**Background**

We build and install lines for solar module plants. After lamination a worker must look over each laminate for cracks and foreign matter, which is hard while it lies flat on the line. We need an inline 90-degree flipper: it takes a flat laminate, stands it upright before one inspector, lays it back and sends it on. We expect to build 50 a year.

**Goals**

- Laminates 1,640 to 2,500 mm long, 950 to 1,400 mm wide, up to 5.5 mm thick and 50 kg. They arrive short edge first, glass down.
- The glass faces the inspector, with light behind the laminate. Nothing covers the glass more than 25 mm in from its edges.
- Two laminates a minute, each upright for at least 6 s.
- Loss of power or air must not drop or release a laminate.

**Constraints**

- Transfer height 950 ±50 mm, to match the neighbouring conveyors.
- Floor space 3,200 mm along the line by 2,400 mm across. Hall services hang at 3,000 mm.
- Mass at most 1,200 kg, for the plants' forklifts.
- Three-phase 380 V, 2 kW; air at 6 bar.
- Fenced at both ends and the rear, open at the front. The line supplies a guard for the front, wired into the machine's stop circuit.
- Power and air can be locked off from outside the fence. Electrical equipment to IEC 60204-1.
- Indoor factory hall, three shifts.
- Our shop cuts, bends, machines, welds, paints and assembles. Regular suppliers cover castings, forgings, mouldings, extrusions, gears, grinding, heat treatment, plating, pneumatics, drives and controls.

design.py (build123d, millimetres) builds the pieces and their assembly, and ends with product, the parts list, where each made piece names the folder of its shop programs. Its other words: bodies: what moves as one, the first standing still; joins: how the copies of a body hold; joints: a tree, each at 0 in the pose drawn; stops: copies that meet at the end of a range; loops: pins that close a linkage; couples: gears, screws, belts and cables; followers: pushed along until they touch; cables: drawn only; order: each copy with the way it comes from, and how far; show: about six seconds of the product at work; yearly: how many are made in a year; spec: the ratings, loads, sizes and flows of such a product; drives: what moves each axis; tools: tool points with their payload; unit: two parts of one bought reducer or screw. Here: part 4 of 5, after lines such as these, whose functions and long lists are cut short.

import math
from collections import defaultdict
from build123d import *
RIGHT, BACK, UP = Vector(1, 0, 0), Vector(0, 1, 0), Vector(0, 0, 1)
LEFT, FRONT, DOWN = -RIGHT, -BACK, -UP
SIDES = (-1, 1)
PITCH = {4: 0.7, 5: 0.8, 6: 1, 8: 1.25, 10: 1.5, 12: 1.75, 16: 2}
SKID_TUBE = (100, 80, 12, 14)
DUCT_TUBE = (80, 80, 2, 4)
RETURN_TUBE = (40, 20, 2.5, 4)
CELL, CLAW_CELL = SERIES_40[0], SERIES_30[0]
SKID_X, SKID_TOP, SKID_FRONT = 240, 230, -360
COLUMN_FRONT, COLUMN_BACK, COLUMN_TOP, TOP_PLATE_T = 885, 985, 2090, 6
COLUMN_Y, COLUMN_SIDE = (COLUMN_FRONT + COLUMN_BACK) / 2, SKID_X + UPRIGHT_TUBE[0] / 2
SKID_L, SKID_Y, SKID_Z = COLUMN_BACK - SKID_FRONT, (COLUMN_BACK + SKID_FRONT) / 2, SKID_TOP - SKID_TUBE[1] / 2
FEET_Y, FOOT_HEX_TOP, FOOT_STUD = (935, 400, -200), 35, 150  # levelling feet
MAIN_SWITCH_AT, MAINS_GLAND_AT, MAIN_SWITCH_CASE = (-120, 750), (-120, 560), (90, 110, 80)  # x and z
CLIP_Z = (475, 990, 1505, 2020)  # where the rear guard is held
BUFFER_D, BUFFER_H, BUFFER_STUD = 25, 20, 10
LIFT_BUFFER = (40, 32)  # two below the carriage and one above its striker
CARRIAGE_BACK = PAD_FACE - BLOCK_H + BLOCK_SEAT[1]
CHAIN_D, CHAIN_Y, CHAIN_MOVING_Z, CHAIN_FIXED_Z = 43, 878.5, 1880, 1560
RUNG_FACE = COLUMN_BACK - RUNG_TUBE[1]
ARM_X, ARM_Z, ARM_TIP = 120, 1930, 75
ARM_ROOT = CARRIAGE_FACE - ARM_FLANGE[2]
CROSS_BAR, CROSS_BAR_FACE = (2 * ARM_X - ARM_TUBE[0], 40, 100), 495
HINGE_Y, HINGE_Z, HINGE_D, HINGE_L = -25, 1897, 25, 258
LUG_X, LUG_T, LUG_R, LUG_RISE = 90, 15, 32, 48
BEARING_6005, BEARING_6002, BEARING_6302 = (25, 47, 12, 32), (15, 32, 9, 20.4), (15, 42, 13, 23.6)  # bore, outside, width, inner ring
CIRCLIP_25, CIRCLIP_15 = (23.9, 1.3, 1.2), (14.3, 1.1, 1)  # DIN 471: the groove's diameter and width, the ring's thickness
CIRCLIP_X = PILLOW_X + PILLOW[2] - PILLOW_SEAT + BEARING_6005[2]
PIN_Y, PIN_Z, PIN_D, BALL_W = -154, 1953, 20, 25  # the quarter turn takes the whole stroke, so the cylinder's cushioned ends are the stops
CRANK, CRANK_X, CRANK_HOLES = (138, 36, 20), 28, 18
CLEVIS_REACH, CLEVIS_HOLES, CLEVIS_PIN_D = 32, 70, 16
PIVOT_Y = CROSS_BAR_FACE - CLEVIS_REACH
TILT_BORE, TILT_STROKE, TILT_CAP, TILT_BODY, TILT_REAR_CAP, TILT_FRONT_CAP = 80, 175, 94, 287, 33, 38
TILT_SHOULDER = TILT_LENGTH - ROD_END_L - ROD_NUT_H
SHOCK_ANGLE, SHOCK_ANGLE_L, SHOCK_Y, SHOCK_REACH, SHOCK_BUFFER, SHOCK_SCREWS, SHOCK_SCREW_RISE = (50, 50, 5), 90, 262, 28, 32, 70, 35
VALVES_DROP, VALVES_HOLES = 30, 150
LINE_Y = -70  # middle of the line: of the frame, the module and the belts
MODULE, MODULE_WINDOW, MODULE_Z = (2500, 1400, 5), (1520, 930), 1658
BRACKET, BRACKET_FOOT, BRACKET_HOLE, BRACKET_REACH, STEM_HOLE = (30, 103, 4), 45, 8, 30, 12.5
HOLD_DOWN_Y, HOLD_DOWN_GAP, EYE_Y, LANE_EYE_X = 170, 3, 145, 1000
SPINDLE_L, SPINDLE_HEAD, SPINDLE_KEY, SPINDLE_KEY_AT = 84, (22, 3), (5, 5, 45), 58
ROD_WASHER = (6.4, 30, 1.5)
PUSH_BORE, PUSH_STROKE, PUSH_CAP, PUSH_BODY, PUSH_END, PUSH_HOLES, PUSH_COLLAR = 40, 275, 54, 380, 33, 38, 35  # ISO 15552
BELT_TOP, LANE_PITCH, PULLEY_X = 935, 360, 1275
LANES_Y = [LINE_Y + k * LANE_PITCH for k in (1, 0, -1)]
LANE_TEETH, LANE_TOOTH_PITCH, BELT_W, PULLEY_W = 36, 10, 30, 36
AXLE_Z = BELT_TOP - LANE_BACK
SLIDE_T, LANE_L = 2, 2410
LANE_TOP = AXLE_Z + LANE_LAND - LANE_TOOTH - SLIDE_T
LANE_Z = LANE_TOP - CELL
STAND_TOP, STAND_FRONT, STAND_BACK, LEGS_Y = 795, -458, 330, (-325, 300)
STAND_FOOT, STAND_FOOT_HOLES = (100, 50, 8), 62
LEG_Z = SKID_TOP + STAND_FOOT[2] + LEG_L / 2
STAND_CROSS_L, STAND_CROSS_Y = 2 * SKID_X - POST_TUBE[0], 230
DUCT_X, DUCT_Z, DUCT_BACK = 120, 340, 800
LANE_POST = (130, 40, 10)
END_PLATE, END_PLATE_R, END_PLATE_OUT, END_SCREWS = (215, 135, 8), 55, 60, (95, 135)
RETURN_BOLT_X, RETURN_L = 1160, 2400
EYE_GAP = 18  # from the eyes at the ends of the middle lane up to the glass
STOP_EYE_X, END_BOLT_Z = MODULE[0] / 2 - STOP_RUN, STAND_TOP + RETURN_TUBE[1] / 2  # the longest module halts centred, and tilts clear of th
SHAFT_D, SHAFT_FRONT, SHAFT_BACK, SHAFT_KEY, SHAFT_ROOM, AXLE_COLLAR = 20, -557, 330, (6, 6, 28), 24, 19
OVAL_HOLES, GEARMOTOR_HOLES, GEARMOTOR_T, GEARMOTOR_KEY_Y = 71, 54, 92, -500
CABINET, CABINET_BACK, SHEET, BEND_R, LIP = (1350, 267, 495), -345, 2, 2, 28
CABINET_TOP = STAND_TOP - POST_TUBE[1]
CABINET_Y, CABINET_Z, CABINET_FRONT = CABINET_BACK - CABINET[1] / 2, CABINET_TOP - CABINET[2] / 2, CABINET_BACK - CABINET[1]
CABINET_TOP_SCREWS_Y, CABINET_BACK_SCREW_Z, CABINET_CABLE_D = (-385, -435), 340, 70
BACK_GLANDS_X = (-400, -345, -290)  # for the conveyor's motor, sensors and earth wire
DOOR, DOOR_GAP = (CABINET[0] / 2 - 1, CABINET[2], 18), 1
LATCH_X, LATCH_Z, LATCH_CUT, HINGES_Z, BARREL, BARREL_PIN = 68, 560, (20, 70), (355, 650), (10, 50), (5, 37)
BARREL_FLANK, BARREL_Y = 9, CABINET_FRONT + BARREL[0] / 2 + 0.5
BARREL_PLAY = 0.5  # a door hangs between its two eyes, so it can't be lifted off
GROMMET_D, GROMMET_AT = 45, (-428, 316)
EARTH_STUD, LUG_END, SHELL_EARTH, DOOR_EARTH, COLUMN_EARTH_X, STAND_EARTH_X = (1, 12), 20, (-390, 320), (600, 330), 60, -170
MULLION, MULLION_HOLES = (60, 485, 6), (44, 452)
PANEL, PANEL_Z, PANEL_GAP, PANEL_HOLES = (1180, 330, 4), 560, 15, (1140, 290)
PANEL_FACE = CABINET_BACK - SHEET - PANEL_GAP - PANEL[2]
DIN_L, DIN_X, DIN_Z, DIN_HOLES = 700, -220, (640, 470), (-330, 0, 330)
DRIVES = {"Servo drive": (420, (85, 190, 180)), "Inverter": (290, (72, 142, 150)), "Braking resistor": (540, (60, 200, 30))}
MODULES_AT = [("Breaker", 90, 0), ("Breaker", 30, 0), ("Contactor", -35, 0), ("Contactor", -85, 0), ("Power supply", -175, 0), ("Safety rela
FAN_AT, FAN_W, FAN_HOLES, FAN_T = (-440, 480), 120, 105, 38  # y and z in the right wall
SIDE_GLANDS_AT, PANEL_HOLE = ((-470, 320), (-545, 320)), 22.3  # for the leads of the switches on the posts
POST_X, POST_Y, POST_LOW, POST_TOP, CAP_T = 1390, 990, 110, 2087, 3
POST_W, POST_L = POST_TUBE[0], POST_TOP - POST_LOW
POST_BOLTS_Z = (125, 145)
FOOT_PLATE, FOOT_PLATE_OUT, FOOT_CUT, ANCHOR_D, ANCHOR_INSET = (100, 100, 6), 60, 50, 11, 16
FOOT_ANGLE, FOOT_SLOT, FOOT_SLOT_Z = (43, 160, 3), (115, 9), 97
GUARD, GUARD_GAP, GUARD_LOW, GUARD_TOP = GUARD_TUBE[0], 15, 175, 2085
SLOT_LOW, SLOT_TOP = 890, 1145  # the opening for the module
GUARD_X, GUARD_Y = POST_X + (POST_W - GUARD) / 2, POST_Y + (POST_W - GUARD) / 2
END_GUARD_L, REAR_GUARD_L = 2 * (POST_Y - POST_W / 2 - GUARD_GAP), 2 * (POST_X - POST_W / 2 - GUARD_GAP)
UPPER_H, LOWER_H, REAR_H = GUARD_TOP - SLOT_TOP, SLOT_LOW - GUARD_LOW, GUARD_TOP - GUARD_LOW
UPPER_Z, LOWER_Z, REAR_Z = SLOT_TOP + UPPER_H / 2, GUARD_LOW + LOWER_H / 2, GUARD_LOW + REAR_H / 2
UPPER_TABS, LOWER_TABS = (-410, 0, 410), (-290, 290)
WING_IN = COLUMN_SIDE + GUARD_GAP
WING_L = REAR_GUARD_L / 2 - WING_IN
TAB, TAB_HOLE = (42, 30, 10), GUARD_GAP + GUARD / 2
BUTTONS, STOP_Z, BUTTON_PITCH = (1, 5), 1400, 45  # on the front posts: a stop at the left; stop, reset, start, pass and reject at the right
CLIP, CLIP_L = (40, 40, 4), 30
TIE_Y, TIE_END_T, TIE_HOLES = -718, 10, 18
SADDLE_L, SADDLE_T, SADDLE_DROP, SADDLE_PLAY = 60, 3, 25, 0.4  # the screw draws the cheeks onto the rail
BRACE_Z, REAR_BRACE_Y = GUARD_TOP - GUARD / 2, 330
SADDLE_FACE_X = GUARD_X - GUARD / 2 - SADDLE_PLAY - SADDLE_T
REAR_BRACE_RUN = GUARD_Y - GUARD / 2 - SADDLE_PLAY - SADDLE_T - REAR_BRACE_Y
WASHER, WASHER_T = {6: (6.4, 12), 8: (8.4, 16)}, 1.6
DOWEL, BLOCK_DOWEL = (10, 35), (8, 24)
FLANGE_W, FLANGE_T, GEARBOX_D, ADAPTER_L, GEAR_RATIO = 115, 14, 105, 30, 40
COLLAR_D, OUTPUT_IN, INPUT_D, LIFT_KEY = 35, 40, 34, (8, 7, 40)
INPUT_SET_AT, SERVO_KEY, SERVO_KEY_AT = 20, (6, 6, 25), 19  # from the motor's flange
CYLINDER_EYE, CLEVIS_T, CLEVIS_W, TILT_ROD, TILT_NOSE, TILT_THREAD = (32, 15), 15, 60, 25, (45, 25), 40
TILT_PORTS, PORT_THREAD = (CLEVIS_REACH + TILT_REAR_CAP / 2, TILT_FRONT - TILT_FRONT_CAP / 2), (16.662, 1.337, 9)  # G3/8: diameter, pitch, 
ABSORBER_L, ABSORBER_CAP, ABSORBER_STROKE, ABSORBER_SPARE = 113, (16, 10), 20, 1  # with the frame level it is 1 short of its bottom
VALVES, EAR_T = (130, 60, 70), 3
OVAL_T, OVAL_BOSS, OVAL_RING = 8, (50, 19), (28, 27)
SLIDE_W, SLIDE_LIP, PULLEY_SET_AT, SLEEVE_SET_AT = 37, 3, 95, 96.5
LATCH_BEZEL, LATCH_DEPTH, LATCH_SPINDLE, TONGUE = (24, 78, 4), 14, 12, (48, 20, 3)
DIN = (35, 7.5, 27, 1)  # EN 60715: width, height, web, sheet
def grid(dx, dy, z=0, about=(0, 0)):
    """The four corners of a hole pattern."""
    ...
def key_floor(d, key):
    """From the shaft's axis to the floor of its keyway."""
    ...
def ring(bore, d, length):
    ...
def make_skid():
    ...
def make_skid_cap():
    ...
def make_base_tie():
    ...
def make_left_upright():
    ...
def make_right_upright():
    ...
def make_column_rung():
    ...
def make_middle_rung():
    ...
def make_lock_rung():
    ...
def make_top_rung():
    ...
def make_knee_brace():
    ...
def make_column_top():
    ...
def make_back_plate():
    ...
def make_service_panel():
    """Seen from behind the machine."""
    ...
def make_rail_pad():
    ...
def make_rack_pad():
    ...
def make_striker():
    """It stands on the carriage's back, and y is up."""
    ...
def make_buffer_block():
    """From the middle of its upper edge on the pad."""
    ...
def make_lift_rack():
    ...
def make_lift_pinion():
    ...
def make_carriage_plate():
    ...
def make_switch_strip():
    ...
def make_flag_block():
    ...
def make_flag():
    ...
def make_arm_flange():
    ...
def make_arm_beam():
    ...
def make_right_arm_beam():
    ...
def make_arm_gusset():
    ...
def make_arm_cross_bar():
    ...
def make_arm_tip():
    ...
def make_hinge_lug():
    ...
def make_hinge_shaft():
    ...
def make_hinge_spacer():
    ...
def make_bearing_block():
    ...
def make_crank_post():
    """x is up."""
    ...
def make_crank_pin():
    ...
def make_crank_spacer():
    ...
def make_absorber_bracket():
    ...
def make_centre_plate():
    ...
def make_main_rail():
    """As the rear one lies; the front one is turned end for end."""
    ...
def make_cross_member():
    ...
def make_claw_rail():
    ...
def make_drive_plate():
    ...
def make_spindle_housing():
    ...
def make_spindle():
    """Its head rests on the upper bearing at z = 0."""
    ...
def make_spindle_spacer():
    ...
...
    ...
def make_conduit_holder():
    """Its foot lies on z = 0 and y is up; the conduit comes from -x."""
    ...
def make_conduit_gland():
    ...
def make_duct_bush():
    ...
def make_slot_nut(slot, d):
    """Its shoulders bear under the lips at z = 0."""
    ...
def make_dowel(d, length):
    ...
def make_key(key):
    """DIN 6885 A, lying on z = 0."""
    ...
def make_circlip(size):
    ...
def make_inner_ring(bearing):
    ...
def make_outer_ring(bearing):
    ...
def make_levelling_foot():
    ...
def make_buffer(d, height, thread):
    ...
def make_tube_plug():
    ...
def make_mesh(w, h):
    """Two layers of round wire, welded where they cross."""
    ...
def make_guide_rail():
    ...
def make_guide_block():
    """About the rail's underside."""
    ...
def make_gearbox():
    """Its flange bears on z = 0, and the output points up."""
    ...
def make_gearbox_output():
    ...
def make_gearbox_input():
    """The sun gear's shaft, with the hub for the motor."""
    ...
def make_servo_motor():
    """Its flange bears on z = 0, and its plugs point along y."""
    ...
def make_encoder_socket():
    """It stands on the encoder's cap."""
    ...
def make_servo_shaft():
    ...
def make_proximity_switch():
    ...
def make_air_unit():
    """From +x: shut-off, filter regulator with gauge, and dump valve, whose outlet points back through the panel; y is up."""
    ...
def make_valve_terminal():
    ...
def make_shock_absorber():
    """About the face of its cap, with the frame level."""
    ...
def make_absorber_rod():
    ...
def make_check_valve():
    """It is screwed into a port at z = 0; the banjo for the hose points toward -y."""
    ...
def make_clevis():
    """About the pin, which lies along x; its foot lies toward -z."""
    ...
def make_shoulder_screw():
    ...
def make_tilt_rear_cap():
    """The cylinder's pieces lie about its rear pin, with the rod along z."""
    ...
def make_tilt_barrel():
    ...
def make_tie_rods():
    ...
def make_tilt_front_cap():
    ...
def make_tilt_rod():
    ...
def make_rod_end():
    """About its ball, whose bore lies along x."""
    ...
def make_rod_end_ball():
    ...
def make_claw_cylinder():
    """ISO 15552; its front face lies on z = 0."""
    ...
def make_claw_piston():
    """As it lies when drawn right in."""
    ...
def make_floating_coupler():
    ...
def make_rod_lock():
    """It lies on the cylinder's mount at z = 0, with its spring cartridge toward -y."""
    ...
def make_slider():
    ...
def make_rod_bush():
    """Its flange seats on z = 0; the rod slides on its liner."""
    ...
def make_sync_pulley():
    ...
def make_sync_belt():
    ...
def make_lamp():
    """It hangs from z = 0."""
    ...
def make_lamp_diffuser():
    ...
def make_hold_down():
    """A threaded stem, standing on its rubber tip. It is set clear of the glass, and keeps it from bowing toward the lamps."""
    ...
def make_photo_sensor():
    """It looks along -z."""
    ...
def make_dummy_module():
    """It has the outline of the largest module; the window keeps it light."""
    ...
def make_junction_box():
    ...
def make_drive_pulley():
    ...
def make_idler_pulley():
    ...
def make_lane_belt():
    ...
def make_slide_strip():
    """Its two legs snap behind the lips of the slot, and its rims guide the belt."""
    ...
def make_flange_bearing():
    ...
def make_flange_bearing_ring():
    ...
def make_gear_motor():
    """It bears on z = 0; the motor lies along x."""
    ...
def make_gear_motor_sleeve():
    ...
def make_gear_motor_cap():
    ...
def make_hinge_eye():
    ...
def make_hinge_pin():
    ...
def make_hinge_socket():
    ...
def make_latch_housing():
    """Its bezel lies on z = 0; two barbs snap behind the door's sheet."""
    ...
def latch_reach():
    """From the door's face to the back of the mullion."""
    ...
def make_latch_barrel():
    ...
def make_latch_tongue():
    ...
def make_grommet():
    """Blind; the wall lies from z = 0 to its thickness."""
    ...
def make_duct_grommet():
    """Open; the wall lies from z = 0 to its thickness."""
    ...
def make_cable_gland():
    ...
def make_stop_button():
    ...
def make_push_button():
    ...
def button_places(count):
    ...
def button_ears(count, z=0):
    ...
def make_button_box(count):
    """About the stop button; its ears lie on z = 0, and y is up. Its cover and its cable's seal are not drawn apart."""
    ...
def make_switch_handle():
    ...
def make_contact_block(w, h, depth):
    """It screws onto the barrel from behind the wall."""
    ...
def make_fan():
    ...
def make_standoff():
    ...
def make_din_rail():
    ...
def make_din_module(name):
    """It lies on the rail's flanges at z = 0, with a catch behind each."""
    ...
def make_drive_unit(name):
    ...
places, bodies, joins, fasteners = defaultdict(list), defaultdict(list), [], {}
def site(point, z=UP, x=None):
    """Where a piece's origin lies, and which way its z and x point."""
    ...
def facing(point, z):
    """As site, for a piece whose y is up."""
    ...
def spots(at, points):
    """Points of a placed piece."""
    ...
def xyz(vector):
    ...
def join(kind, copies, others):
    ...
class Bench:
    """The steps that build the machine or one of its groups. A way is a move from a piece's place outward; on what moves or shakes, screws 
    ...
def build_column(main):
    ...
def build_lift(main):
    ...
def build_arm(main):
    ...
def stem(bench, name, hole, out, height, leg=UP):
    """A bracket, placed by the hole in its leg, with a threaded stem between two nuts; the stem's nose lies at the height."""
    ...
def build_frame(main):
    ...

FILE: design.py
def build_tilt(main):
    hinge = Vector(0, HINGE_Y, HINGE_Z)
    main.put("Hinge shaft", site(hinge, RIGHT), RIGHT * 300, body="carriage")
    for s in SIDES:
        out = s * RIGHT
        join("snap", main.put("Circlip", site(hinge + out * CIRCLIP_X, out), out * 20, body="carriage"), ["Hinge shaft-1"])
    main.screws(8, 16, [hinge + (s * (LUG_X + LUG_T / 2), -HINGE_D / 2 + 0.01 - 16, 0) for s in SIDES], FRONT, "Set screw", "carriage")

    pivot, pin = Vector(0, PIVOT_Y, ARM_Z), Vector(0, PIN_Y, PIN_Z)
    along = (pin - pivot).normalized()
    at = site(pivot, along)
    cylinder = Bench("tilt piston")
    barrel = [c for name in ("Tilt cylinder rear cap", "Tilt cylinder barrel", "Tilt cylinder tie rods", "Tilt cylinder front cap") for c in cylinder.lay(name, [at], "tilt cylinder")]
    cylinder.bring(barrel + cylinder.lay("Tilt cylinder rod", [at]))
    cylinder.put("Check valve", [at * site((TILT_CAP / 2, 0, port), RIGHT, DOWN) for port in TILT_PORTS], RIGHT * 20, body="tilt cylinder")
    cylinder.fasten("Thin nut", "M20x1.5", [pivot + along * TILT_SHOULDER], along, 50)
    cylinder.bring(cylinder.lay("Rod end", [site(pin, along)]) + cylinder.lay("Rod end ball", [site(pin, RIGHT)], "frame"), along * 50)
    cylinder.put("Clevis", site(pivot, FRONT), BACK * 60, body="carriage")
    cylinder.put("Shoulder screw", site(pivot + LEFT * CLEVIS_W / 2, LEFT), LEFT * 100, body="carriage")
    cylinder.fasten("Nut", "M12", [pivot + RIGHT * CLEVIS_W / 2], RIGHT, 40, "carriage")
    main.take("tilt cylinder", cylinder, UP * 350)
    main.screws(10, 55, [(x, CROSS_BAR_FACE + CROSS_BAR[1], ARM_Z + z) for x, z, _ in grid(CLEVIS_HOLES, CLEVIS_HOLES)], BACK, body="carriage")
    main.put("Crank spacer", [site(pin + s * RIGHT * BALL_W / 2, s * RIGHT) for s in SIDES], UP * 60, body="frame")
    main.put("Crank pin", site(pin, RIGHT), RIGHT * 100, body="frame")
    main.screws(8, 20, [pin + (s * CRANK_X, 0, PIN_D / 2 - 0.01 + 20) for s in SIDES], UP, "Set screw", "frame")
    main.put("Valve terminal", facing((0, ARM_ROOT, ARM_Z - VALVES_DROP), FRONT), DOWN * 150, body="carriage")
    main.fasten("Cap screw", "M6x16", [(s * VALVES_HOLES / 2, ARM_ROOT - EAR_T, ARM_Z - VALVES_DROP) for s in SIDES], FRONT, 20, "carriage", [DOWN * 300])

def build_stand(main):
    stand, middle, beam_z = Bench("base"), (STAND_FRONT + STAND_BACK) / 2, STAND_TOP - POST_W / 2
    low_z = DUCT_Z + DUCT_TUBE[1] / 2 + POST_W / 2
    left = stand.put("Stand beam", site((-SKID_X, middle, beam_z), UP, BACK))
    top = stand.weld("Stand cross tube", [site((0, y, beam_z)) for y in (LEGS_Y[0], STAND_CROSS_Y)], left, RIGHT * 20)
    right = stand.weld("Stand beam", site((SKID_X, middle, beam_z), UP, BACK), top, RIGHT * 20)
    low, front_legs = [], []
    for y in LEGS_Y:
        legs = []
        for s, beam in zip(SIDES, (left, right)):
            legs += stand.weld("Stand leg", site((s * SKID_X, y, LEG_Z), FRONT, UP), beam, DOWN * 20)
            stand.weld("Stand foot", site((s * SKID_X, y, SKID_TOP)), legs[-1:], DOWN * 20)
        front_legs = front_legs or legs
        low += stand.weld("Stand cross tube", site((0, y, low_z)), legs, FRONT * 60)
    duct = stand.weld("Cable duct", site((DUCT_X, (CABINET_BACK + DUCT_BACK) / 2, DUCT_Z), UP, BACK), low, DOWN * 200)
    stand.earth_point((STAND_EARTH_X, LEGS_Y[0] + POST_W / 2, low_z), BACK, low[:1])
    for s, beam in zip(SIDES, (left, right)):
        stand.weld("Lane post", [site((s * SKID_X, y + (CELL + LANE_POST[2]) / 2, STAND_TOP + LANE_POST[0] / 2), BACK, UP) for y in LANES_Y], beam, UP * 20)
    for s, beam, leg in zip(SIDES, (left, right), front_legs):
        join("crimp", stand.put("Rivet nut", [site((s * SKID_X, y, CABINET_TOP), DOWN) for y in CABINET_TOP_SCREWS_Y], DOWN * 30), beam)
        join("crimp", stand.put("Rivet nut", site((s * SKID_X, CABINET_BACK, CABINET_BACK_SCREW_Z), FRONT), FRONT * 30), [leg])
        for y, out in ((STAND_FRONT, FRONT), (STAND_BACK, BACK)):
            join("press", stand.put("Tube plug", site((s * SKID_X, y, beam_z), out), out * 30), beam)
    join("press", stand.put("Duct bush", site((DUCT_X, DUCT_BACK, DUCT_Z), BACK), BACK * 30), duct)
    main.take("stand", stand, UP * 20, FRONT * 1400)
    main.washer_screws(8, 20, [(s * SKID_X + k * STAND_FOOT_HOLES / 2, y, SKID_TOP + STAND_FOOT[2]) for s in SIDES for k in SIDES for y in LEGS_Y], UP)


def end_screws(main, end, y, nuts):
    """Both plates at one end of a lane, to its beam and its return rail; the middle lane has the entry eye on its left bolt, and the stop eye on its eye plate."""
    reach = CELL / 2 + END_PLATE[2]
    for s in SIDES:
        main.slot_screws(8, 18, [(end * (PULLEY_X - x), y + s * reach, LANE_Z + CELL / 2) for x in END_SCREWS], s * BACK, END_PLATE[2], nuts, "Button screw")
    head, nut = (Vector(end * RETURN_BOLT_X, y + s * reach, END_BOLT_Z) for s in SIDES)
    if y == LINE_Y and end < 0:
        nut = stem(main, "Photo sensor", nut, BACK, BELT_TOP - EYE_GAP, DOWN)
    elif y == LINE_Y:
        main.screws(6, 12, [stem(main, "Photo sensor", (STOP_EYE_X, y + reach, END_BOLT_Z), BACK, BELT_TOP - EYE_GAP, DOWN)], BACK)
    main.fasten("Washer", "M6", [head], FRONT, 10)
    main.fasten("Washer", "M6", [nut], BACK, 10)
    main.screws(6, 70, [head + FRONT * WASHER_T], FRONT)
    main.fasten("Nut", "M6", [nut + BACK * WASHER_T], BACK, 20)


def build_conveyor(main):
    nuts = {}
    for k, y in enumerate(LANES_Y, 1):
        main.put("Return rail", site((0, y, STAND_TOP + RETURN_TUBE[1] / 2)), UP * 160)
        beam = main.put("Lane beam", site((0, y, LANE_Z)), UP * 120)
        nuts[y] = main.slots(RIGHT * LANE_L)
        heads = [(s * SKID_X, y + CELL / 2 + LANE_POST[2], LANE_Z + j * CELL / 2) for s in SIDES for j in SIDES]
        main.slot_screws(8, 20, heads, BACK, LANE_POST[2], nuts[y])
        join("snap", main.put("Slide strip", site((0, y, LANE_TOP)), UP * 20), beam)

        body, axle = f"idler {k}", Vector(PULLEY_X, y, AXLE_Z)
        idler = Bench("base", shakes=True)
        pulley = idler.put("Idler pulley", facing(axle, FRONT), body=body)
        for s in SIDES:
            out = s * BACK
            inner, outer = idler.bearing("Bearing 6002", site(axle + out * (PULLEY_W / 2 - BEARING_6002[2]), out), out * 30, "base", body)
            join("press", outer, pulley)
            shaft = idler.put("Idler axle", site(axle, BACK), BACK * 50) if s < 0 else shaft
            join("press", inner, shaft)
        for s in SIDES:
            idler.put("Eye plate" if y == LINE_Y and s > 0 else "Idler plate", facing(axle + BACK * (s * (CELL + END_PLATE[2]) / 2 - END_PLATE[2] / 2), BACK), s * BACK * 20)
            idler.screws(8, 20, [axle + s * BACK * (CELL / 2 + END_PLATE[2])], s * BACK, "Button screw")
        main.take(body, idler, RIGHT * 120)
        end_screws(main, 1, y, nuts[y])

    drive, axis = Bench("drive shaft"), Vector(-PULLEY_X, 0, AXLE_Z)
    key_x, a = key_floor(SHAFT_D, SHAFT_KEY), math.radians(PULLEY_SET_AT)
    drive.put("Drive shaft", site(axis + BACK * SHAFT_FRONT, BACK))
    for y in LANES_Y:
        off = FRONT * (y - SHAFT_FRONT + 50)
        drive.put("Shaft key", site(axis + (key_x, y, 0), RIGHT), RIGHT * 20)
        drive.put("Drive pulley", facing(axis + BACK * y, FRONT), off)
        radial = Vector(math.cos(a), 0, math.sin(a))
        drive.put("Set screw M5x10, thread lock", site(axis + BACK * y + radial * (SHAFT_D / 2 + 10), radial, BACK), radial * 60)
        plate = facing(axis + BACK * (y - CELL / 2), FRONT)
        drive.put("Drive end plate", plate, off, body="base")
        if y != LANES_Y[-1]:
            unit = plate * Pos(0, 0, END_PLATE[2])
            drive.bring(drive.lay("Flange bearing", [unit], "base") + drive.lay("Flange bearing ring", [unit]), off)
            drive.screws(8, 16, spots(unit, [(s * OVAL_HOLES / 2, 0, OVAL_T) for s in SIDES]), FRONT, body="base")
            drive.screws(5, 5, spots(unit, [(0, SHAFT_D / 2 + 5, OVAL_RING[1] - 4)]), UP, "Set screw")
    main.take("drive shaft", drive, LEFT * 120)
    main.put("Drive back plate", [facing(axis + BACK * (y + CELL / 2 + END_PLATE[2]), FRONT) for y in LANES_Y], UP * 160)
    for y in LANES_Y:
        end_screws(main, -1, y, nuts[y])
    main.put("Shaft key", site(axis + (key_x, GEARMOTOR_KEY_Y, 0), RIGHT), RIGHT * 20, UP * 80, body="drive shaft")
    unit = plate * Pos(0, 0, END_PLATE[2])
    main.bring(main.lay("Gear motor", [unit]) + main.lay("Gear motor sleeve", [unit], "drive shaft"), FRONT * 120)
    main.screws(5, 5, spots(unit, [(0, SHAFT_D / 2 + 5, SLEEVE_SET_AT)]), UP, "Set screw", "drive shaft")
    join("press", main.put("Gear motor cap", unit, FRONT * 20), ["Gear motor-1"])
    main.screws(6, 100, spots(unit, grid(GEARMOTOR_HOLES, GEARMOTOR_HOLES, GEARMOTOR_T)), FRONT)
    for y in LANES_Y:
        main.steps.append({"put": main.lay("Lane belt", [facing((0, y, AXLE_Z), FRONT)]), "in_place": "wound"})  # threaded in open, and pinned shut
    hole = Vector(LANE_EYE_X, LINE_Y + CELL / 2, LANE_Z + CELL / 2)  # this eye slows the belts; it is slid along the slot to suit their ramp
    main.slot_screws(6, 14, [stem(main, "Photo sensor", hole, BACK, hole.Z - BRACKET[1] + 35)], BACK, BRACKET[2], nuts[LINE_Y])


def build_panel():
    panel, at = Bench("base"), facing((0, PANEL_FACE, PANEL_Z), FRONT)
    panel.put("Mounting panel", at * Pos(0, 0, -PANEL[2]))
    rails = panel.put("DIN rail", [facing((DIN_X, PANEL_FACE, z), FRONT) for z in DIN_Z], FRONT * 20)
    panel.screws(4, 6, [(x, PANEL_FACE - DIN[3], z) for x, z in din_screws()], FRONT)
    for name, x, row in MODULES_AT:
        join("snap", panel.put(name, facing((x, PANEL_FACE - DIN[1], DIN_Z[row]), FRONT), FRONT * 20), [rails[row]])
    for name, (x, _) in DRIVES.items():
        panel.put(name, at * Pos(x, 0), FRONT * 20)
    panel.screws(4, 6, [(x, PANEL_FACE - SHEET, z) for x, z in drive_screws()], FRONT)
    return panel


def hinge_sites(s, way, play=0):
    """One flank lies on the cabinet's side, or on the edge of the door. The upper hinge is upside down."""
    flank = s * LEFT * BARREL[0] / 2 + way * BARREL_FLANK
    return [site((s * (CABINET[0] + BARREL[0]) / 2, BARREL_Y, z), up, flank) for z, up in ((HINGES_Z[0], UP), (HINGES_Z[1] + play, DOWN))]


def build_cabinet(main):
    box, side_x, inner_back = Bench("base"), CABINET[0] / 2, CABINET_BACK - SHEET
    shell = box.put("Cabinet shell", site((0, CABINET_Y, CABINET_Z)))
    walls = {s: box.weld(name, facing((s * (side_x - SHEET), CABINET_Y, CABINET_Z), s * RIGHT), shell, s * RIGHT * 20) for s, name in zip(SIDES, ("Louvred side", "Switch side"))}
    eyes = {s: box.weld("Hinge eye", hinge_sites(s, BACK, BARREL_PLAY), walls[s], s * RIGHT * 20) for s in SIDES}
    box.earth_point((side_x - SHEET, *SHELL_EARTH), LEFT, walls[1])
    join("snap", box.put("Duct grommet", site((DUCT_X, CABINET_BACK, DUCT_Z), FRONT), FRONT * 20), shell)
    join("snap", box.put("Grommet", site((SHEET - side_x, *GROMMET_AT), LEFT), LEFT * 20), walls[-1])
    box.put("Fan", facing((side_x - SHEET, *FAN_AT), LEFT), LEFT * 20, FRONT * 300)
    box.screws(4, 12, [(side_x, y, z) for y, z, _ in grid(FAN_HOLES, FAN_HOLES, 0, FAN_AT)], RIGHT)
    for point, out in [((side_x, *at), RIGHT) for at in SIDE_GLANDS_AT] + [((x, CABINET_BACK, DUCT_Z), BACK) for x in BACK_GLANDS_X]:
        box.gland(point, out, SHEET)
    box.put("Standoff", [site((x, inner_back, z), FRONT) for x, z in panel_screws()], FRONT * 300)
    box.screws(6, 8, [(x, CABINET_BACK, z) for x, z in panel_screws()], BACK, "Button screw")
    main.take("cabinet", box, FRONT * 350)
    main.washer_screws(8, 20, [(s * SKID_X, y, CABINET_TOP - SHEET) for s in SIDES for y in CABINET_TOP_SCREWS_Y], DOWN)
    main.washer_screws(8, 20, [(s * SKID_X, inner_back, CABINET_BACK_SCREW_Z) for s in SIDES], FRONT)
    main.take("panel", build_panel(), FRONT * 300)
    main.screws(6, 10, [(x, PANEL_FACE, z) for x, z in panel_screws()], FRONT)
    main.put("Mullion", facing((0, CABINET_FRONT + SHEET, CABINET_Z), BACK), FRONT * 60)
    main.steps[-1]["turn"] = {"at": [0, CABINET_FRONT, CABINET_Z], "axis": xyz(BACK), "angle": 90}
    main.screws(6, 8, [(x, CABINET_FRONT, CABINET_Z + z) for x, z, _ in grid(*MULLION_HOLES)], FRONT, "Button screw")

    for s, name in zip(SIDES, ("Left door", "Right door")):
        body, lock = name.lower(), name.lower().replace("door", "latch")
        door, face = Bench(body), Vector(s * LATCH_X, CABINET_FRONT - DOOR[2], LATCH_Z)
        leaf = door.put(name, site((s * (DOOR_GAP + DOOR[0] / 2), face.Y, CABINET_Z), BACK))
        door.weld("Hinge socket", hinge_sites(s, FRONT), leaf, s * RIGHT * 20)
        door.earth_point((s * DOOR_EARTH[0], face.Y + SHEET, DOOR_EARTH[1]), BACK, leaf)
        housing = door.lay("Latch housing", [facing(face, FRONT)])
        door.bring(housing + door.lay("Latch barrel", [facing(face, FRONT)], lock), FRONT * 40)
        join("snap", housing, leaf)
        door.put("Latch tongue", site(face + BACK * latch_reach(), BACK, s * LEFT), BACK * 20, body=lock)
        door.fasten("Washer", "M6", [face + BACK * (latch_reach() + TONGUE[2])], BACK, 10, lock)
        door.screws(6, 14, [face + BACK * (latch_reach() + TONGUE[2] + WASHER_T)], BACK, body=lock)
        main.take(body, door, s * RIGHT * 11, FRONT * 60)
        for at, eye in zip(hinge_sites(s, BACK, BARREL_PLAY), eyes[s]):
            join("press", main.put("Hinge pin", at * Pos(0, 0, -BARREL[1] / 2), at.z_axis.direction * -40), [eye])


def build_end_guard(main, s, low, top, stile, bar, mesh, rails, tabs):
    guard, x, middle, reach = Bench("base"), s * GUARD_X, (low + top) / 2, (END_GUARD_L - GUARD) / 2
    bottom = guard.put(rails[0], site((x, 0, low + GUARD / 2), RIGHT, BACK))
    uprights = guard.weld(bar, site((x, 0, middle), RIGHT, UP), bottom, UP * 20)
    for k in SIDES:
        uprights += guard.weld(stile, site((x, k * reach, middle), RIGHT, k * UP), bottom, k * BACK * 40)
    head = guard.weld(rails[1], site((x, 0, top - GUARD / 2), RIGHT, FRONT), uprights, UP * 40)
    for k, outer in zip(SIDES, uprights[1:]):
        guard.weld(mesh, facing((x, k * reach / 2, middle), RIGHT), bottom + head + [uprights[0], outer], RIGHT * 40)
    main.take(f"{stile.split()[0].lower()} guard {(s + 3) // 2}", guard, s * RIGHT * 60)
    main.screws(6, 35, [(x + s * GUARD / 2, k * reach, middle + z) for k in SIDES for z in tabs], s * RIGHT)


def build_rear_guard(main):
    guard, outer_x, inner_x = Bench("base"), (REAR_GUARD_L - GUARD) / 2, WING_IN + GUARD / 2
    head = guard.put("Rear top rail", site((0, GUARD_Y, GUARD_TOP - GUARD / 2), BACK))
    for s in SIDES:
        stiles = guard.weld("Rear outer stile", site((s * outer_x, GUARD_Y, REAR_Z), s * FRONT, UP), head, DOWN * 40)
        stiles += guard.weld("Rear inner stile", site((s * inner_x, GUARD_Y, REAR_Z - GUARD / 2), s * BACK, UP), head, DOWN * 40)
        bottom = guard.weld("Rear bottom rail", site((s * (outer_x + inner_x) / 2, GUARD_Y, GUARD_LOW + GUARD / 2), FRONT), stiles, DOWN * 40)
        guard.weld("Rear mesh", facing((s * (outer_x + inner_x) / 2, GUARD_Y, REAR_Z), FRONT), head + stiles + bottom, BACK * 40)
    main.take("rear guard", guard, BACK * 60)
    main.screws(6, 35, [(s * inner_x, GUARD_Y + GUARD / 2, z) for s in SIDES for z in CLIP_Z], BACK)
    main.fasten("Nut", "M6", [(s * inner_x, COLUMN_BACK - CLIP[2], z) for s in SIDES for z in CLIP_Z], FRONT, 10)


def button_site(s):
    """On two tabs at the right of a front post, facing the inspector."""
    return facing((s * POST_X + POST_W / 2 + TAB_HOLE, 5 - POST_Y, STOP_Z), FRONT)


def build_buttons(main, s):
    box, at, count = Bench("base"), button_site(s), BUTTONS[s > 0]
    box.put("Button box" if count > 1 else "Stop box", at)
    for k, place in enumerate(button_places(count)):
        box.put("Push button" if k else "Stop button", at * Pos(place), FRONT * 60)
    main.take(f"buttons {(s + 3) // 2}", box, FRONT * 60)
    main.screws(6, 14, spots(at, button_ears(count, EAR_T)), FRONT)


def build_post(main, sx, sy):
    post, centre = Bench("base"), Vector(sx * POST_X, sy * POST_Y, 0)
    inward = sx * LEFT if sx == sy else sy * FRONT
    across = UP.cross(inward)
    tube = post.put("Fence post", site(centre + UP * (POST_LOW + POST_L / 2), inward, UP))
    heights = [UPPER_Z + z for z in UPPER_TABS] + [LOWER_Z + z for z in LOWER_TABS]
    post.weld("Guard tab", [site((sx * (GUARD_X - GUARD / 2), sy * (POST_Y - POST_W / 2), z), sx * LEFT, sy * FRONT) for z in heights], tube, sy * FRONT * 20)
    if sy > 0:
        post.weld("Guard tab", [site((sx * (POST_X - POST_W / 2), GUARD_Y - GUARD / 2, z), FRONT, sx * LEFT) for z in CLIP_Z], tube, sx * LEFT * 20)
    else:
        ears = spots(button_site(sx), button_ears(BUTTONS[sx > 0], -TAB[2]))
        post.weld("Guard tab", [site(p + LEFT * TAB_HOLE, FRONT) for p in ears], tube, RIGHT * 20)
    join("press", post.put("Tube plug", site(centre + UP * POST_TOP), UP * 30), tube)
    foot, wall = Bench("base"), POST_W / 2 + FOOT_ANGLE[2]
    plate = foot.put("Foot plate", site(centre, UP, inward))
    foot.weld("Foot angle", site(centre - (inward + across) * wall + UP * FOOT_PLATE[2], UP, inward), plate, UP * 20)
    name = f"post {len(places['Fence post'])}"
    post.take(name + " foot", foot, DOWN * 80)
    for way, z in zip((inward, across), POST_BOLTS_Z):
        post.fasten("Washer", "M8", [centre - way * wall + UP * z], -way, 10)
        post.screws(8, 55, [centre - way * (wall + WASHER_T) + UP * z], -way)
        post.fasten("Nut", "M8", [centre + way * POST_W / 2 + UP * z], way, 20)
    main.take(name, post, FRONT * 20, sx * RIGHT * 120) if sy > 0 else main.take(name, post, FRONT * 120)


def build_brace(main, s):
    """From the end guard to the rear guard."""
    start = Vector(s * SADDLE_FACE_X, REAR_BRACE_Y, BRACE_Z)
    end = start + (s * LEFT + BACK) * REAR_BRACE_RUN
    corner = (s * RIGHT + BACK).normalized()
    brace = Bench("base")
    tube = brace.put("Rear brace", site((start + end) / 2, UP, corner.cross(UP)))
    half, heads = GUARD / 2 + SADDLE_PLAY + SADDLE_T, []
    for point, out in ((start, s * RIGHT), (end, BACK)):
        back = point + out * half + UP * (GUARD_TOP + SADDLE_T - BRACE_Z)
        group = Bench("base")
        shoe = group.put("Saddle", site(back, DOWN, out.cross(UP)))
        group.weld("Weld nut", site(point, -out), shoe, -out * 20)
        brace.take(f"saddle {len(places['Weld nut'])}", group, out * 20)
        join("weld", shoe, tube)
        heads.append((point + out * 2 * half, out))
    main.take(f"rear brace {(s + 3) // 2}", brace, UP * 50)
    for point, out in heads:
        main.screws(6, 40, [point], out)


def build_fence(main):
    for s in SIDES:
        main.put("Guard clip", [site((s * COLUMN_SIDE, COLUMN_BACK, z), FRONT, s * DOWN) for z in CLIP_Z], s * RIGHT * 40)
        main.screws(6, 14, [(s * (COLUMN_SIDE + CLIP[2]), COLUMN_BACK - TAB_HOLE, z) for z in CLIP_Z], s * RIGHT)
    build_rear_guard(main)
    for s in SIDES:
        build_post(main, s, 1)
        main.screws(6, 35, [(s * (REAR_GUARD_L - GUARD) / 2, GUARD_Y + GUARD / 2, z) for z in CLIP_Z], BACK)
        build_post(main, s, -1)
        build_end_guard(main, s, GUARD_LOW, SLOT_LOW, "Lower stile", "Lower middle bar", "Lower mesh", ("Guard bottom rail", "Guard rail"), LOWER_TABS)
        build_end_guard(main, s, SLOT_TOP, GUARD_TOP, "Upper stile", "Upper middle bar", "Upper mesh", ("Guard rail", "Guard top rail"), UPPER_TABS)
        build_buttons(main, s)

    tie, z = Bench("base"), GUARD_LOW + GUARD / 2
    tube = tie.put("Tie", site((0, TIE_Y, z)))
    for s in SIDES:
        tie.weld("Tie end", site((s * (GUARD_X - GUARD / 2 - TIE_END_T), TIE_Y, z), s * RIGHT), tube, s * RIGHT * 20)
    main.take("tie", tie, DOWN * 60)
    for s in SIDES:
        main.screws(6, 35, [(s * (GUARD_X + GUARD / 2), TIE_Y + k * TIE_HOLES / 2, z) for k in SIDES], s * RIGHT)
    for s in SIDES:
        build_brace(main, s)


def build():
    main = Bench("base")
    for stage in (build_column, build_lift, build_arm, build_frame, build_tilt, build_stand, build_conveyor, build_cabinet):
        main.shakes = stage not in (build_column, build_stand, build_cabinet)
        stage(main)
    main.put("Dummy module", site((0, LINE_Y, MODULE_Z)), RIGHT * MODULE[0], body="module")
    build_fence(main)
    return main.steps


def copies(name, piece):
    return [at * piece for at in places[name]]


order = build()

if __name__ == "__main__":
    assembly = Compound(children=[
        *copies("Left upright", make_left_upright()),  # Left upright
        *copies("Skid", make_skid()),  # Skid
        *copies("Skid cap", make_skid_cap()),  # Skid cap
        *copies("Column rung", make_column_rung()),  # Column rung
        *copies("Middle rung", make_middle_rung()),  # Middle rung
        *copies("Lock rung", make_lock_rung()),  # Lock rung
        *copies("Top rung", make_top_rung()),  # Top rung
        *copies("Knee brace", make_knee_brace()),  # Knee brace
        *copies("Base tie", make_base_tie()),  # Base tie
        *copies("Right upright", make_right_upright()),  # Right upright
        *copies("Column top", make_column_top()),  # Column top
        *copies("Rack pad", make_rack_pad()),  # Rack pad
        *copies("Rail pad", make_rail_pad()),  # Rail pad
        *copies("Earth stud", make_earth_stud()),  # Earth stud
        *copies("Ring terminal", make_ring_terminal()),  # Ring terminal
        *copies("Nut M6", make_nut(6)),  # Nut M6
        *copies("Levelling foot", make_levelling_foot()),  # Levelling foot
        *copies("Nut M16", make_nut(16)),  # Nut M16
        *copies("Back plate", make_back_plate()),  # Back plate
        *copies("Cap screw M8x16", make_cap_screw(8, 16)),  # Cap screw M8x16
        *copies("Cap screw M16x90", make_cap_screw(16, 90)),  # Cap screw M16x90
        *copies("Service panel", make_service_panel()),  # Service panel
        *copies("Switch strip", make_switch_strip()),  # Switch strip
        *copies("Cap screw M6x16", make_cap_screw(6, 16)),  # Cap screw M6x16
        *copies("Proximity switch", make_proximity_switch()),  # Proximity switch
        *copies("Overtravel switch", make_proximity_switch()),  # Overtravel switch
        *copies("Cap screw M4x16", make_cap_screw(4, 16)),  # Cap screw M4x16
        *copies("Cable clamp", make_cable_clamp()),  # Cable clamp
        *copies("Fixed chain end", make_chain_end(RUNG_FACE - CHAIN_Y)),  # Fixed chain end
        *copies("Moving chain end", make_chain_end(CHAIN_Y - CARRIAGE_BACK)),  # Moving chain end
        *copies("Cap screw M6x90", make_cap_screw(6, 90)),  # Cap screw M6x90
        *copies("Air unit", make_air_unit()),  # Air unit
        *copies("Cap screw M6x12", make_cap_screw(6, 12)),  # Cap screw M6x12
        *copies("Guide rail", make_guide_rail()),  # Guide rail
        *copies("Cap screw M8x25, thread lock", make_cap_screw(8, 25)),  # Cap screw M8x25, thread lock
        *copies("Lift rack", make_lift_rack()),  # Lift rack
        *copies("Cap screw M8x30, thread lock", make_cap_screw(8, 30)),  # Cap screw M8x30, thread lock
        *copies("Buffer block", make_buffer_block()),  # Buffer block
        *copies("Cap screw M8x80, thread lock", make_cap_screw(8, 80)),  # Cap screw M8x80, thread lock
        *copies("Lift buffer", make_buffer(*LIFT_BUFFER, 8)),  # Lift buffer
        *copies("Buffer", make_buffer(BUFFER_D, BUFFER_H, 6)),  # Buffer
        *copies("Guide block", make_guide_block()),  # Guide block
        *copies("Striker", make_striker()),  # Striker
        *copies("Gearbox", make_gearbox()),  # Gearbox
        *copies("Gearbox output", make_gearbox_output()),  # Gearbox output
        *copies("Gearbox input", make_gearbox_input()),  # Gearbox input
        *copies("Lift key", make_key(LIFT_KEY)),  # Lift key
        *copies("Lift pinion", make_lift_pinion()),  # Lift pinion
        *copies("Set screw M6x10, thread lock", make_set_screw(6, 10)),  # Set screw M6x10, thread lock
        *copies("Carriage plate", make_carriage_plate()),  # Carriage plate
        *copies("Flag block", make_flag_block()),  # Flag block
        *copies("Flag", make_flag()),  # Flag
        *copies("Cap screw M6x35, thread lock", make_cap_screw(6, 35)),  # Cap screw M6x35, thread lock
        *copies("Cap screw M10x20, thread lock", make_cap_screw(10, 20)),  # Cap screw M10x20, thread lock
        *copies("Servo motor", make_servo_motor()),  # Servo motor
        *copies("Encoder socket", make_encoder_socket()),  # Encoder socket
        *copies("Servo shaft", make_servo_shaft()),  # Servo shaft
        *copies("Servo key", make_key(SERVO_KEY)),  # Servo key
        *copies("Set screw M6x6, thread lock", make_set_screw(6, 6)),  # Set screw M6x6, thread lock
        *copies("Arm flange", make_arm_flange()),  # Arm flange
        *copies("Arm beam", make_arm_beam()),  # Arm beam
        *copies("Right arm beam", make_right_arm_beam()),  # Right arm beam
        *copies("Arm gusset", make_arm_gusset()),  # Arm gusset
        *copies("Arm cross bar", make_arm_cross_bar()),  # Arm cross bar
        *copies("Arm tip", make_arm_tip()),  # Arm tip
        *copies("Hinge lug", make_hinge_lug()),  # Hinge lug
        *copies("Cap screw M12x30, thread lock", make_cap_screw(12, 30)),  # Cap screw M12x30, thread lock
        *copies("Dowel", make_dowel(*DOWEL)),  # Dowel
        *copies("Conduit holder", make_conduit_holder()),  # Conduit holder
        *copies("Absorber bracket", make_absorber_bracket()),  # Absorber bracket
        *copies("Cap screw M6x12, thread lock", make_cap_screw(6, 12)),  # Cap screw M6x12, thread lock
        *copies("Shock absorber", make_shock_absorber()),  # Shock absorber
        *copies("Absorber rod", make_absorber_rod()),  # Absorber rod
        *copies("Thin nut M20x1.5", make_thin_nut(20)),  # Thin nut M20x1.5
        *copies("Main rail", make_main_rail()),  # Main rail
        *copies("Cross member", make_cross_member()),  # Cross member
        *copies("Button screw M8x60, thread lock", make_button_screw(8, 60)),  # Button screw M8x60, thread lock
        *copies("Spindle housing", make_spindle_housing()),  # Spindle housing
        *copies("Bearing 6002 inner ring", make_inner_ring(BEARING_6002)),  # Bearing 6002 inner ring
        *copies("Bearing 6002 outer ring", make_outer_ring(BEARING_6002)),  # Bearing 6002 outer ring
        *copies("Bearing 6302 inner ring", make_inner_ring(BEARING_6302)),  # Bearing 6302 inner ring
        *copies("Bearing 6302 outer ring", make_outer_ring(BEARING_6302)),  # Bearing 6302 outer ring
        *copies("Spindle", make_spindle()),  # Spindle
        *copies("Spindle spacer", make_spindle_spacer()),  # Spindle spacer
        *copies("Spindle key", make_key(SPINDLE_KEY)),  # Spindle key
        *copies("Drive plate", make_drive_plate()),  # Drive plate
        *copies("Countersunk screw M6x20, thread lock", make_countersunk_screw(6, 20)),  # Countersunk screw M6x20, thread lock
        *copies("Rod guide", make_rod_guide()),  # Rod guide
        *copies("Countersunk screw M6x25", make_countersunk_screw(6, 25)),  # Countersunk screw M6x25
        *copies("Slot nut 8 M6", make_slot_nut(8, 6)),  # Slot nut 8 M6
        *copies("Button screw M6x20, thread lock", make_button_screw(6, 20)),  # Button screw M6x20, thread lock
        *copies("Bush plate", make_bush_plate()),  # Bush plate
        *copies("Cap screw M6x20, thread lock", make_cap_screw(6, 20)),  # Cap screw M6x20, thread lock
        *copies("Rod bush", make_rod_bush()),  # Rod bush
        *copies("Cap screw M4x10, thread lock", make_cap_screw(4, 10)),  # Cap screw M4x10, thread lock
        *copies("Rack rod", make_rack_rod()),  # Rack rod
        *copies("Claw pinion", make_claw_pinion()),  # Claw pinion
        *copies("Sync pulley", make_sync_pulley()),  # Sync pulley
        *copies("Spindle circlip", make_circlip(CIRCLIP_15)),  # Spindle circlip
        *copies("Set screw M5x10, thread lock", make_set_screw(5, 10)),  # Set screw M5x10, thread lock
        *copies("Sync belt", make_sync_belt()),  # Sync belt
        *copies("Centre plate", make_centre_plate()),  # Centre plate
        *copies("Bearing block", make_bearing_block()),  # Bearing block
        *copies("Block dowel", make_dowel(*BLOCK_DOWEL)),  # Block dowel
        *copies("Conduit gland", make_conduit_gland()),  # Conduit gland
        *copies("Cap screw M10x30, thread lock", make_cap_screw(10, 30)),  # Cap screw M10x30, thread lock
        *copies("Crank post", make_crank_post()),  # Crank post
        *copies("Junction box", make_junction_box()),  # Junction box
        *copies("Cap screw M6x16, thread lock", make_cap_screw(6, 16)),  # Cap screw M6x16, thread lock
        *copies("Claw cylinder", make_claw_cylinder()),  # Claw cylinder
        *copies("Claw piston", make_claw_piston()),  # Claw piston
        *copies("Cylinder mount", make_cylinder_mount()),  # Cylinder mount
        *copies("Rod lock", make_rod_lock()),  # Rod lock
        *copies("Cap screw M6x80, thread lock", make_cap_screw(6, 80)),  # Cap screw M6x80, thread lock
        *copies("Cap screw M6x25, thread lock", make_cap_screw(6, 25)),  # Cap screw M6x25, thread lock
        *copies("Thin nut M12x1.25", make_thin_nut(12)),  # Thin nut M12x1.25
        *copies("Floating coupler", make_floating_coupler()),  # Floating coupler
        *copies("Belt dog", make_belt_dog()),  # Belt dog
        *copies("Countersunk screw M6x25, thread lock", make_countersunk_screw(6, 25)),  # Countersunk screw M6x25, thread lock
        *copies("Slider guide", make_slider_guide()),  # Slider guide
        *copies("Countersunk screw M6x30", make_countersunk_screw(6, 30)),  # Countersunk screw M6x30
        *copies("Slider", make_slider()),  # Slider
        *copies("Slot nut 8 M8", make_slot_nut(8, 8)),  # Slot nut 8 M8
        *copies("Countersunk screw M8x25, thread lock", make_countersunk_screw(8, 25)),  # Countersunk screw M8x25, thread lock
        *copies("Belt clamp", make_belt_clamp()),  # Belt clamp
        *copies("Cap screw M5x16, thread lock", make_cap_screw(5, 16)),  # Cap screw M5x16, thread lock
        *copies("Lamp", make_lamp()),  # Lamp
        *copies("Lamp diffuser", make_lamp_diffuser()),  # Lamp diffuser
        *copies("Cap screw M6x30, thread lock", make_cap_screw(6, 30)),  # Cap screw M6x30, thread lock
        *copies("Hold-down", make_hold_down()),  # Hold-down
        *copies("Thin nut M12x1", make_thin_nut(12)),  # Thin nut M12x1
        *copies("Stem bracket", make_stem_bracket()),  # Stem bracket
        *copies("Cap screw M6x14, thread lock", make_cap_screw(6, 14)),  # Cap screw M6x14, thread lock
        *copies("Photo sensor", make_photo_sensor()),  # Photo sensor
        *copies("Claw rail", make_claw_rail()),  # Claw rail
        *copies("Front rod block", make_rod_block()),  # Front rod block
        *copies("Washer M6", make_washer(6)),  # Washer M6
        *copies("Button screw M6x30, thread lock", make_button_screw(6, 30)),  # Button screw M6x30, thread lock
        *copies("Slot nut 6 M6", make_slot_nut(6, 6)),  # Slot nut 6 M6
        *copies("Claw plate", make_claw_plate()),  # Claw plate
        *copies("Jaw", make_jaw()),  # Jaw
        *copies("Cap screw M5x16", make_cap_screw(5, 16)),  # Cap screw M5x16
        *copies("Rear rod block", make_rod_block()),  # Rear rod block
        *copies("Rod washer", ring(*ROD_WASHER)),  # Rod washer
        *copies("Hinge shaft", make_hinge_shaft()),  # Hinge shaft
        *copies("Hinge spacer", make_hinge_spacer()),  # Hinge spacer
        *copies("Bearing 6005 inner ring", make_inner_ring(BEARING_6005)),  # Bearing 6005 inner ring
        *copies("Bearing 6005 outer ring", make_outer_ring(BEARING_6005)),  # Bearing 6005 outer ring
        *copies("Circlip", make_circlip(CIRCLIP_25)),  # Circlip
        *copies("Set screw M8x16, thread lock", make_set_screw(8, 16)),  # Set screw M8x16, thread lock
        *copies("Tilt cylinder rear cap", make_tilt_rear_cap()),  # Tilt cylinder rear cap
        *copies("Tilt cylinder barrel", make_tilt_barrel()),  # Tilt cylinder barrel
        *copies("Tilt cylinder tie rods", make_tie_rods()),  # Tilt cylinder tie rods
        *copies("Tilt cylinder front cap", make_tilt_front_cap()),  # Tilt cylinder front cap
        *copies("Tilt cylinder rod", make_tilt_rod()),  # Tilt cylinder rod
        *copies("Check valve", make_check_valve()),  # Check valve

        *copies("Rod end", make_rod_end()),  # Rod end
        *copies("Rod end ball", make_rod_end_ball()),  # Rod end ball
        *copies("Clevis", make_clevis()),  # Clevis
        *copies("Shoulder screw", make_shoulder_screw()),  # Shoulder screw
        *copies("Nut M12, thread lock", make_nut(12)),  # Nut M12, thread lock
        *copies("Cap screw M10x55, thread lock", make_cap_screw(10, 55)),  # Cap screw M10x55, thread lock
        *copies("Crank spacer", make_crank_spacer()),  # Crank spacer
        *copies("Crank pin", make_crank_pin()),  # Crank pin
        *copies("Set screw M8x20, thread lock", make_set_screw(8, 20)),  # Set screw M8x20, thread lock
        *copies("Valve terminal", make_valve_terminal()),  # Valve terminal
        *copies("Stand beam", make_stand_beam()),  # Stand beam
        *copies("Stand cross tube", make_stand_cross_tube()),  # Stand cross tube
        *copies("Stand leg", make_stand_leg()),  # Stand leg
        *copies("Stand foot", make_stand_foot()),  # Stand foot
        *copies("Cable duct", make_cable_duct()),  # Cable duct
        *copies("Lane post", make_lane_post()),  # Lane post
        *copies("Rivet nut", make_rivet_nut()),  # Rivet nut
        *copies("Tube plug", make_tube_plug()),  # Tube plug
        *copies("Duct bush", make_duct_bush()),  # Duct bush
        *copies("Washer M8", make_washer(8)),  # Washer M8
        *copies("Cap screw M8x20", make_cap_screw(8, 20)),  # Cap screw M8x20
        *copies("Return rail", make_return_rail()),  # Return rail
        *copies("Lane beam", make_lane_beam()),  # Lane beam
        *copies("Cap screw M8x20, thread lock", make_cap_screw(8, 20)),  # Cap screw M8x20, thread lock
        *copies("Slide strip", make_slide_strip()),  # Slide strip
        *copies("Idler pulley", make_idler_pulley()),  # Idler pulley
        *copies("Idler axle", make_idler_axle()),  # Idler axle
        *copies("Idler plate", make_idler_plate()),  # Idler plate
        *copies("Eye plate", make_eye_plate()),  # Eye plate
        *copies("Button screw M8x20, thread lock", make_button_screw(8, 20)),  # Button screw M8x20, thread lock
        *copies("Button screw M8x18, thread lock", make_button_screw(8, 18)),  # Button screw M8x18, thread lock
        *copies("Cap screw M6x70, thread lock", make_cap_screw(6, 70)),  # Cap screw M6x70, thread lock
        *copies("Nut M6, thread lock", make_nut(6)),  # Nut M6, thread lock
        *copies("Drive shaft", make_drive_shaft()),  # Drive shaft
        *copies("Shaft key", make_key(SHAFT_KEY)),  # Shaft key
        *copies("Drive pulley", make_drive_pulley()),  # Drive pulley
        *copies("Drive end plate", make_drive_end_plate()),  # Drive end plate
        *copies("Flange bearing", make_flange_bearing()),  # Flange bearing
        *copies("Flange bearing ring", make_flange_bearing_ring()),  # Flange bearing ring
        *copies("Cap screw M8x16, thread lock", make_cap_screw(8, 16)),  # Cap screw M8x16, thread lock
        *copies("Set screw M5x5, thread lock", make_set_screw(5, 5)),  # Set screw M5x5, thread lock
        *copies("Drive back plate", make_drive_back_plate()),  # Drive back plate
        *copies("Gear motor", make_gear_motor()),  # Gear motor
        *copies("Gear motor sleeve", make_gear_motor_sleeve()),  # Gear motor sleeve
        *copies("Gear motor cap", make_gear_motor_cap()),  # Gear motor cap
        *copies("Cap screw M6x100, thread lock", make_cap_screw(6, 100)),  # Cap screw M6x100, thread lock
        *copies("Lane belt", make_lane_belt()),  # Lane belt
        *copies("Cabinet shell", make_cabinet_shell()),  # Cabinet shell
        *copies("Louvred side", make_louvred_side()),  # Louvred side
        *copies("Switch side", make_switch_side()),  # Switch side
        *copies("Hinge eye", make_hinge_eye()),  # Hinge eye
        *copies("Hinge pin", make_hinge_pin()),  # Hinge pin
        *copies("Duct grommet", make_duct_grommet()),  # Duct grommet
        *copies("Grommet", make_grommet()),  # Grommet
        *copies("Fan", make_fan()),  # Fan
        *copies("Cap screw M4x12", make_cap_screw(4, 12)),  # Cap screw M4x12
        *copies("Stop button", make_stop_button()),  # Stop button
        *copies("Push button", make_push_button()),  # Push button
        *copies("Stop box", make_button_box(BUTTONS[0])),  # Stop box
        *copies("Button box", make_button_box(BUTTONS[1])),  # Button box
        *copies("Main switch handle", make_switch_handle()),  # Main switch handle
        *copies("Main switch", make_contact_block(*MAIN_SWITCH_CASE)),  # Main switch
        *copies("Cable gland", make_cable_gland()),  # Cable gland
        *copies("Standoff", make_standoff()),  # Standoff
        *copies("Button screw M6x8", make_button_screw(6, 8)),  # Button screw M6x8
        *copies("Mounting panel", make_mounting_panel()),  # Mounting panel
        *copies("DIN rail", make_din_rail()),  # DIN rail
        *copies("Cap screw M4x6", make_cap_screw(4, 6)),  # Cap screw M4x6
        *copies("Breaker", make_din_module("Breaker")),  # Breaker
        *copies("Contactor", make_din_module("Contactor")),  # Contactor
        *copies("Power supply", make_din_module("Power supply")),  # Power supply
        *copies("Safety relay", make_din_module("Safety relay")),  # Safety relay
        *copies("PLC", make_din_module("PLC")),  # PLC
        *copies("Lamp relay", make_din_module("Lamp relay")),  # Lamp relay
        *copies("Terminal row", make_din_module("Terminal row")),  # Terminal row
        *copies("Servo drive", make_drive_unit("Servo drive")),  # Servo drive
        *copies("Inverter", make_drive_unit("Inverter")),  # Inverter
        *copies("Braking resistor", make_drive_unit("Braking resistor")),  # Braking resistor
        *copies("Cap screw M6x10", make_cap_screw(6, 10)),  # Cap screw M6x10
        *copies("Mullion", make_mullion()),  # Mullion
        *copies("Left door", make_left_door()),  # Left door
        *copies("Hinge socket", make_hinge_socket()),  # Hinge socket
        *copies("Latch housing", make_latch_housing()),  # Latch housing
        *copies("Latch barrel", make_latch_barrel()),  # Latch barrel
        *copies("Latch tongue", make_latch_tongue()),  # Latch tongue
        *copies("Right door", make_right_door()),  # Right door
        *copies("Dummy module", make_dummy_module()),  # Dummy module
        *copies("Guard clip", make_guard_clip()),  # Guard clip
        *copies("Cap screw M6x14", make_cap_screw(6, 14)),  # Cap screw M6x14
        *copies("Rear top rail", make_rear_top_rail()),  # Rear top rail
        *copies("Rear outer stile", make_rear_outer_stile()),  # Rear outer stile
        *copies("Rear inner stile", make_rear_inner_stile()),  # Rear inner stile
        *copies("Rear bottom rail", make_rear_bottom_rail()),  # Rear bottom rail
        *copies("Rear mesh", make_mesh(WING_L - 2 * GUARD, REAR_H - 2 * GUARD)),  # Rear mesh
        *copies("Cap screw M6x35", make_cap_screw(6, 35)),  # Cap screw M6x35
        *copies("Fence post", make_fence_post()),  # Fence post
        *copies("Guard tab", make_guard_tab()),  # Guard tab
        *copies("Foot plate", make_foot_plate()),  # Foot plate
        *copies("Foot angle", make_foot_angle()),  # Foot angle
        *copies("Cap screw M8x55", make_cap_screw(8, 55)),  # Cap screw M8x55
        *copies("Nut M8", make_nut(8)),  # Nut M8
        *copies("Guard bottom rail", make_guard_bottom_rail()),  # Guard bottom rail
        *copies("Lower middle bar", make_lower_middle_bar()),  # Lower middle bar
        *copies("Lower stile", make_lower_stile()),  # Lower stile
        *copies("Guard rail", make_guard_rail()),  # Guard rail
        *copies("Lower mesh", make_mesh((END_GUARD_L - 3 * GUARD) / 2, LOWER_H - 2 * GUARD)),  # Lower mesh
        *copies("Upper middle bar", make_upper_middle_bar()),  # Upper middle bar
        *copies("Upper stile", make_upper_stile()),  # Upper stile
        *copies("Guard top rail", make_guard_top_rail()),  # Guard top rail
        *copies("Upper mesh", make_mesh((END_GUARD_L - 3 * GUARD) / 2, UPPER_H - 2 * GUARD)),  # Upper mesh
        *copies("Tie", make_tie()),  # Tie
        *copies("Tie end", make_tie_end()),  # Tie end
        *copies("Rear brace", make_rear_brace()),  # Rear brace
        *copies("Saddle", make_saddle()),  # Saddle
        *copies("Weld nut", make_weld_nut()),  # Weld nut
        *copies("Cap screw M6x40", make_cap_screw(6, 40)),  # Cap screw M6x40
    ])


def made(material, finish, *names):
    return {name: {"folder": name.lower().replace(" ", "_"), "material": material, "finish": finish} for name in names}


def bought(name, material, finish, grams, threads=(), **more):
    return {"bought": name, "material": material, "finish": finish, "grams": grams, **({"threads": list(threads)} if threads else {}), **more}


def tapped(d, points, inward, depth, pitch=None, male=False):
    return [{"male": male, "d": d, "pitch": pitch or PITCH[d], "from": xyz(Vector(p)), "to": xyz(Vector(p) + inward * depth)} for p in points]


def stud(d, low, high, pitch=None):
    return tapped(d, [(0, 0, low)], UP, high - low, pitch, True)


STEEL, SHEET_STEEL, ALUMINIUM, PROFILE = "mild steel S235", "steel DC01", "aluminium 6061-T6", "aluminium 6063-T6"
TEAL, GREY, DARK, LIGHT, BLACK, BEIGE = (f"{colour} paint" for colour in ("#3a8a88", "#6b6a66", "#5c5d5a", "#c4c1b6", "#2b2b2a", "#b5b2a3"))
ZINC, ANODISED, BLACKENED = "zinc steel", "anodised aluminium", "blackened steel"
ORIGIN = [(0, 0, 0)]
GEARBOX = f"planetary gearbox size 115, two stages, {GEAR_RATIO}:1, 260 N m"
SERVO = "AC servo motor 110, 1.2 kW, 4 N m rated, 12 N m peak, 3000 rpm, with 8 N m spring brake and absolute encoder"
TILT_CYLINDER = f"tie-rod air cylinder {TILT_BORE} x {TILT_STROKE} with rear eye, cushions and two reed switches, 3016 N at 6 bar"
CLAW_CYLINDER = f"ISO air cylinder {PUSH_BORE} x {PUSH_STROKE} with two reed switches, 754 N at 6 bar"
ABSORBER = f"hydraulic shock absorber M20 x 1.5, stroke {ABSORBER_STROKE}, with spring return"
GEARMOTOR = "right-angle hollow-shaft gear motor, three-phase 200 W, 1350 rpm, 12.5:1, 14 N m"
ROD_END, LED_LAMP, OVAL = "female rod end M20 x 1.5, bore 20, 42.5 kN", "LED batten lamp 24 V 10 W, 900 long", "oval flange bearing unit KFL004, shaft 20"
HINGE, LATCH = "weld-on hinge 10 x 50 with knock-in pin", "quarter-turn cam latch with key, snap-in"
REAR_PORT, FRONT_PORT = (tapped(PORT_THREAD[0], [(TILT_CAP / 2, 0, port)], LEFT, PORT_THREAD[2] + 3, PORT_THREAD[1]) for port in TILT_PORTS)

pieces = {
    **made(STEEL, TEAL, "Skid cap", "Base tie", "Left upright", "Right upright", "Column rung", "Middle rung", "Lock rung", "Top rung", "Knee brace", "Column top", "Rail pad", "Rack pad"),
    "Skid": {"folder": "skid", "material": STEEL, "finish": TEAL, "threads": tapped(16, [(y - SKID_Y, 0, -SKID_TUBE[1] / 2) for y in FEET_Y], UP, SKID_TUBE[2])},
    "Absorber bracket": {"folder": "absorber_bracket", "material": STEEL, "finish": ZINC, "threads": tapped(20, [(0, SHOCK_REACH, 0)], UP, SHOCK_ANGLE[2], 1.5)},
    **made(STEEL, GREY, "Back plate", "Service panel", "Stand foot", "Stand leg", "Stand beam", "Stand cross tube", "Cable duct", "Lane post", "Idler plate", "Eye plate", "Drive end plate", "Drive back plate"),
    **made(STEEL, "#7d7f7a paint", "Carriage plate", "Bearing block", "Crank post"),
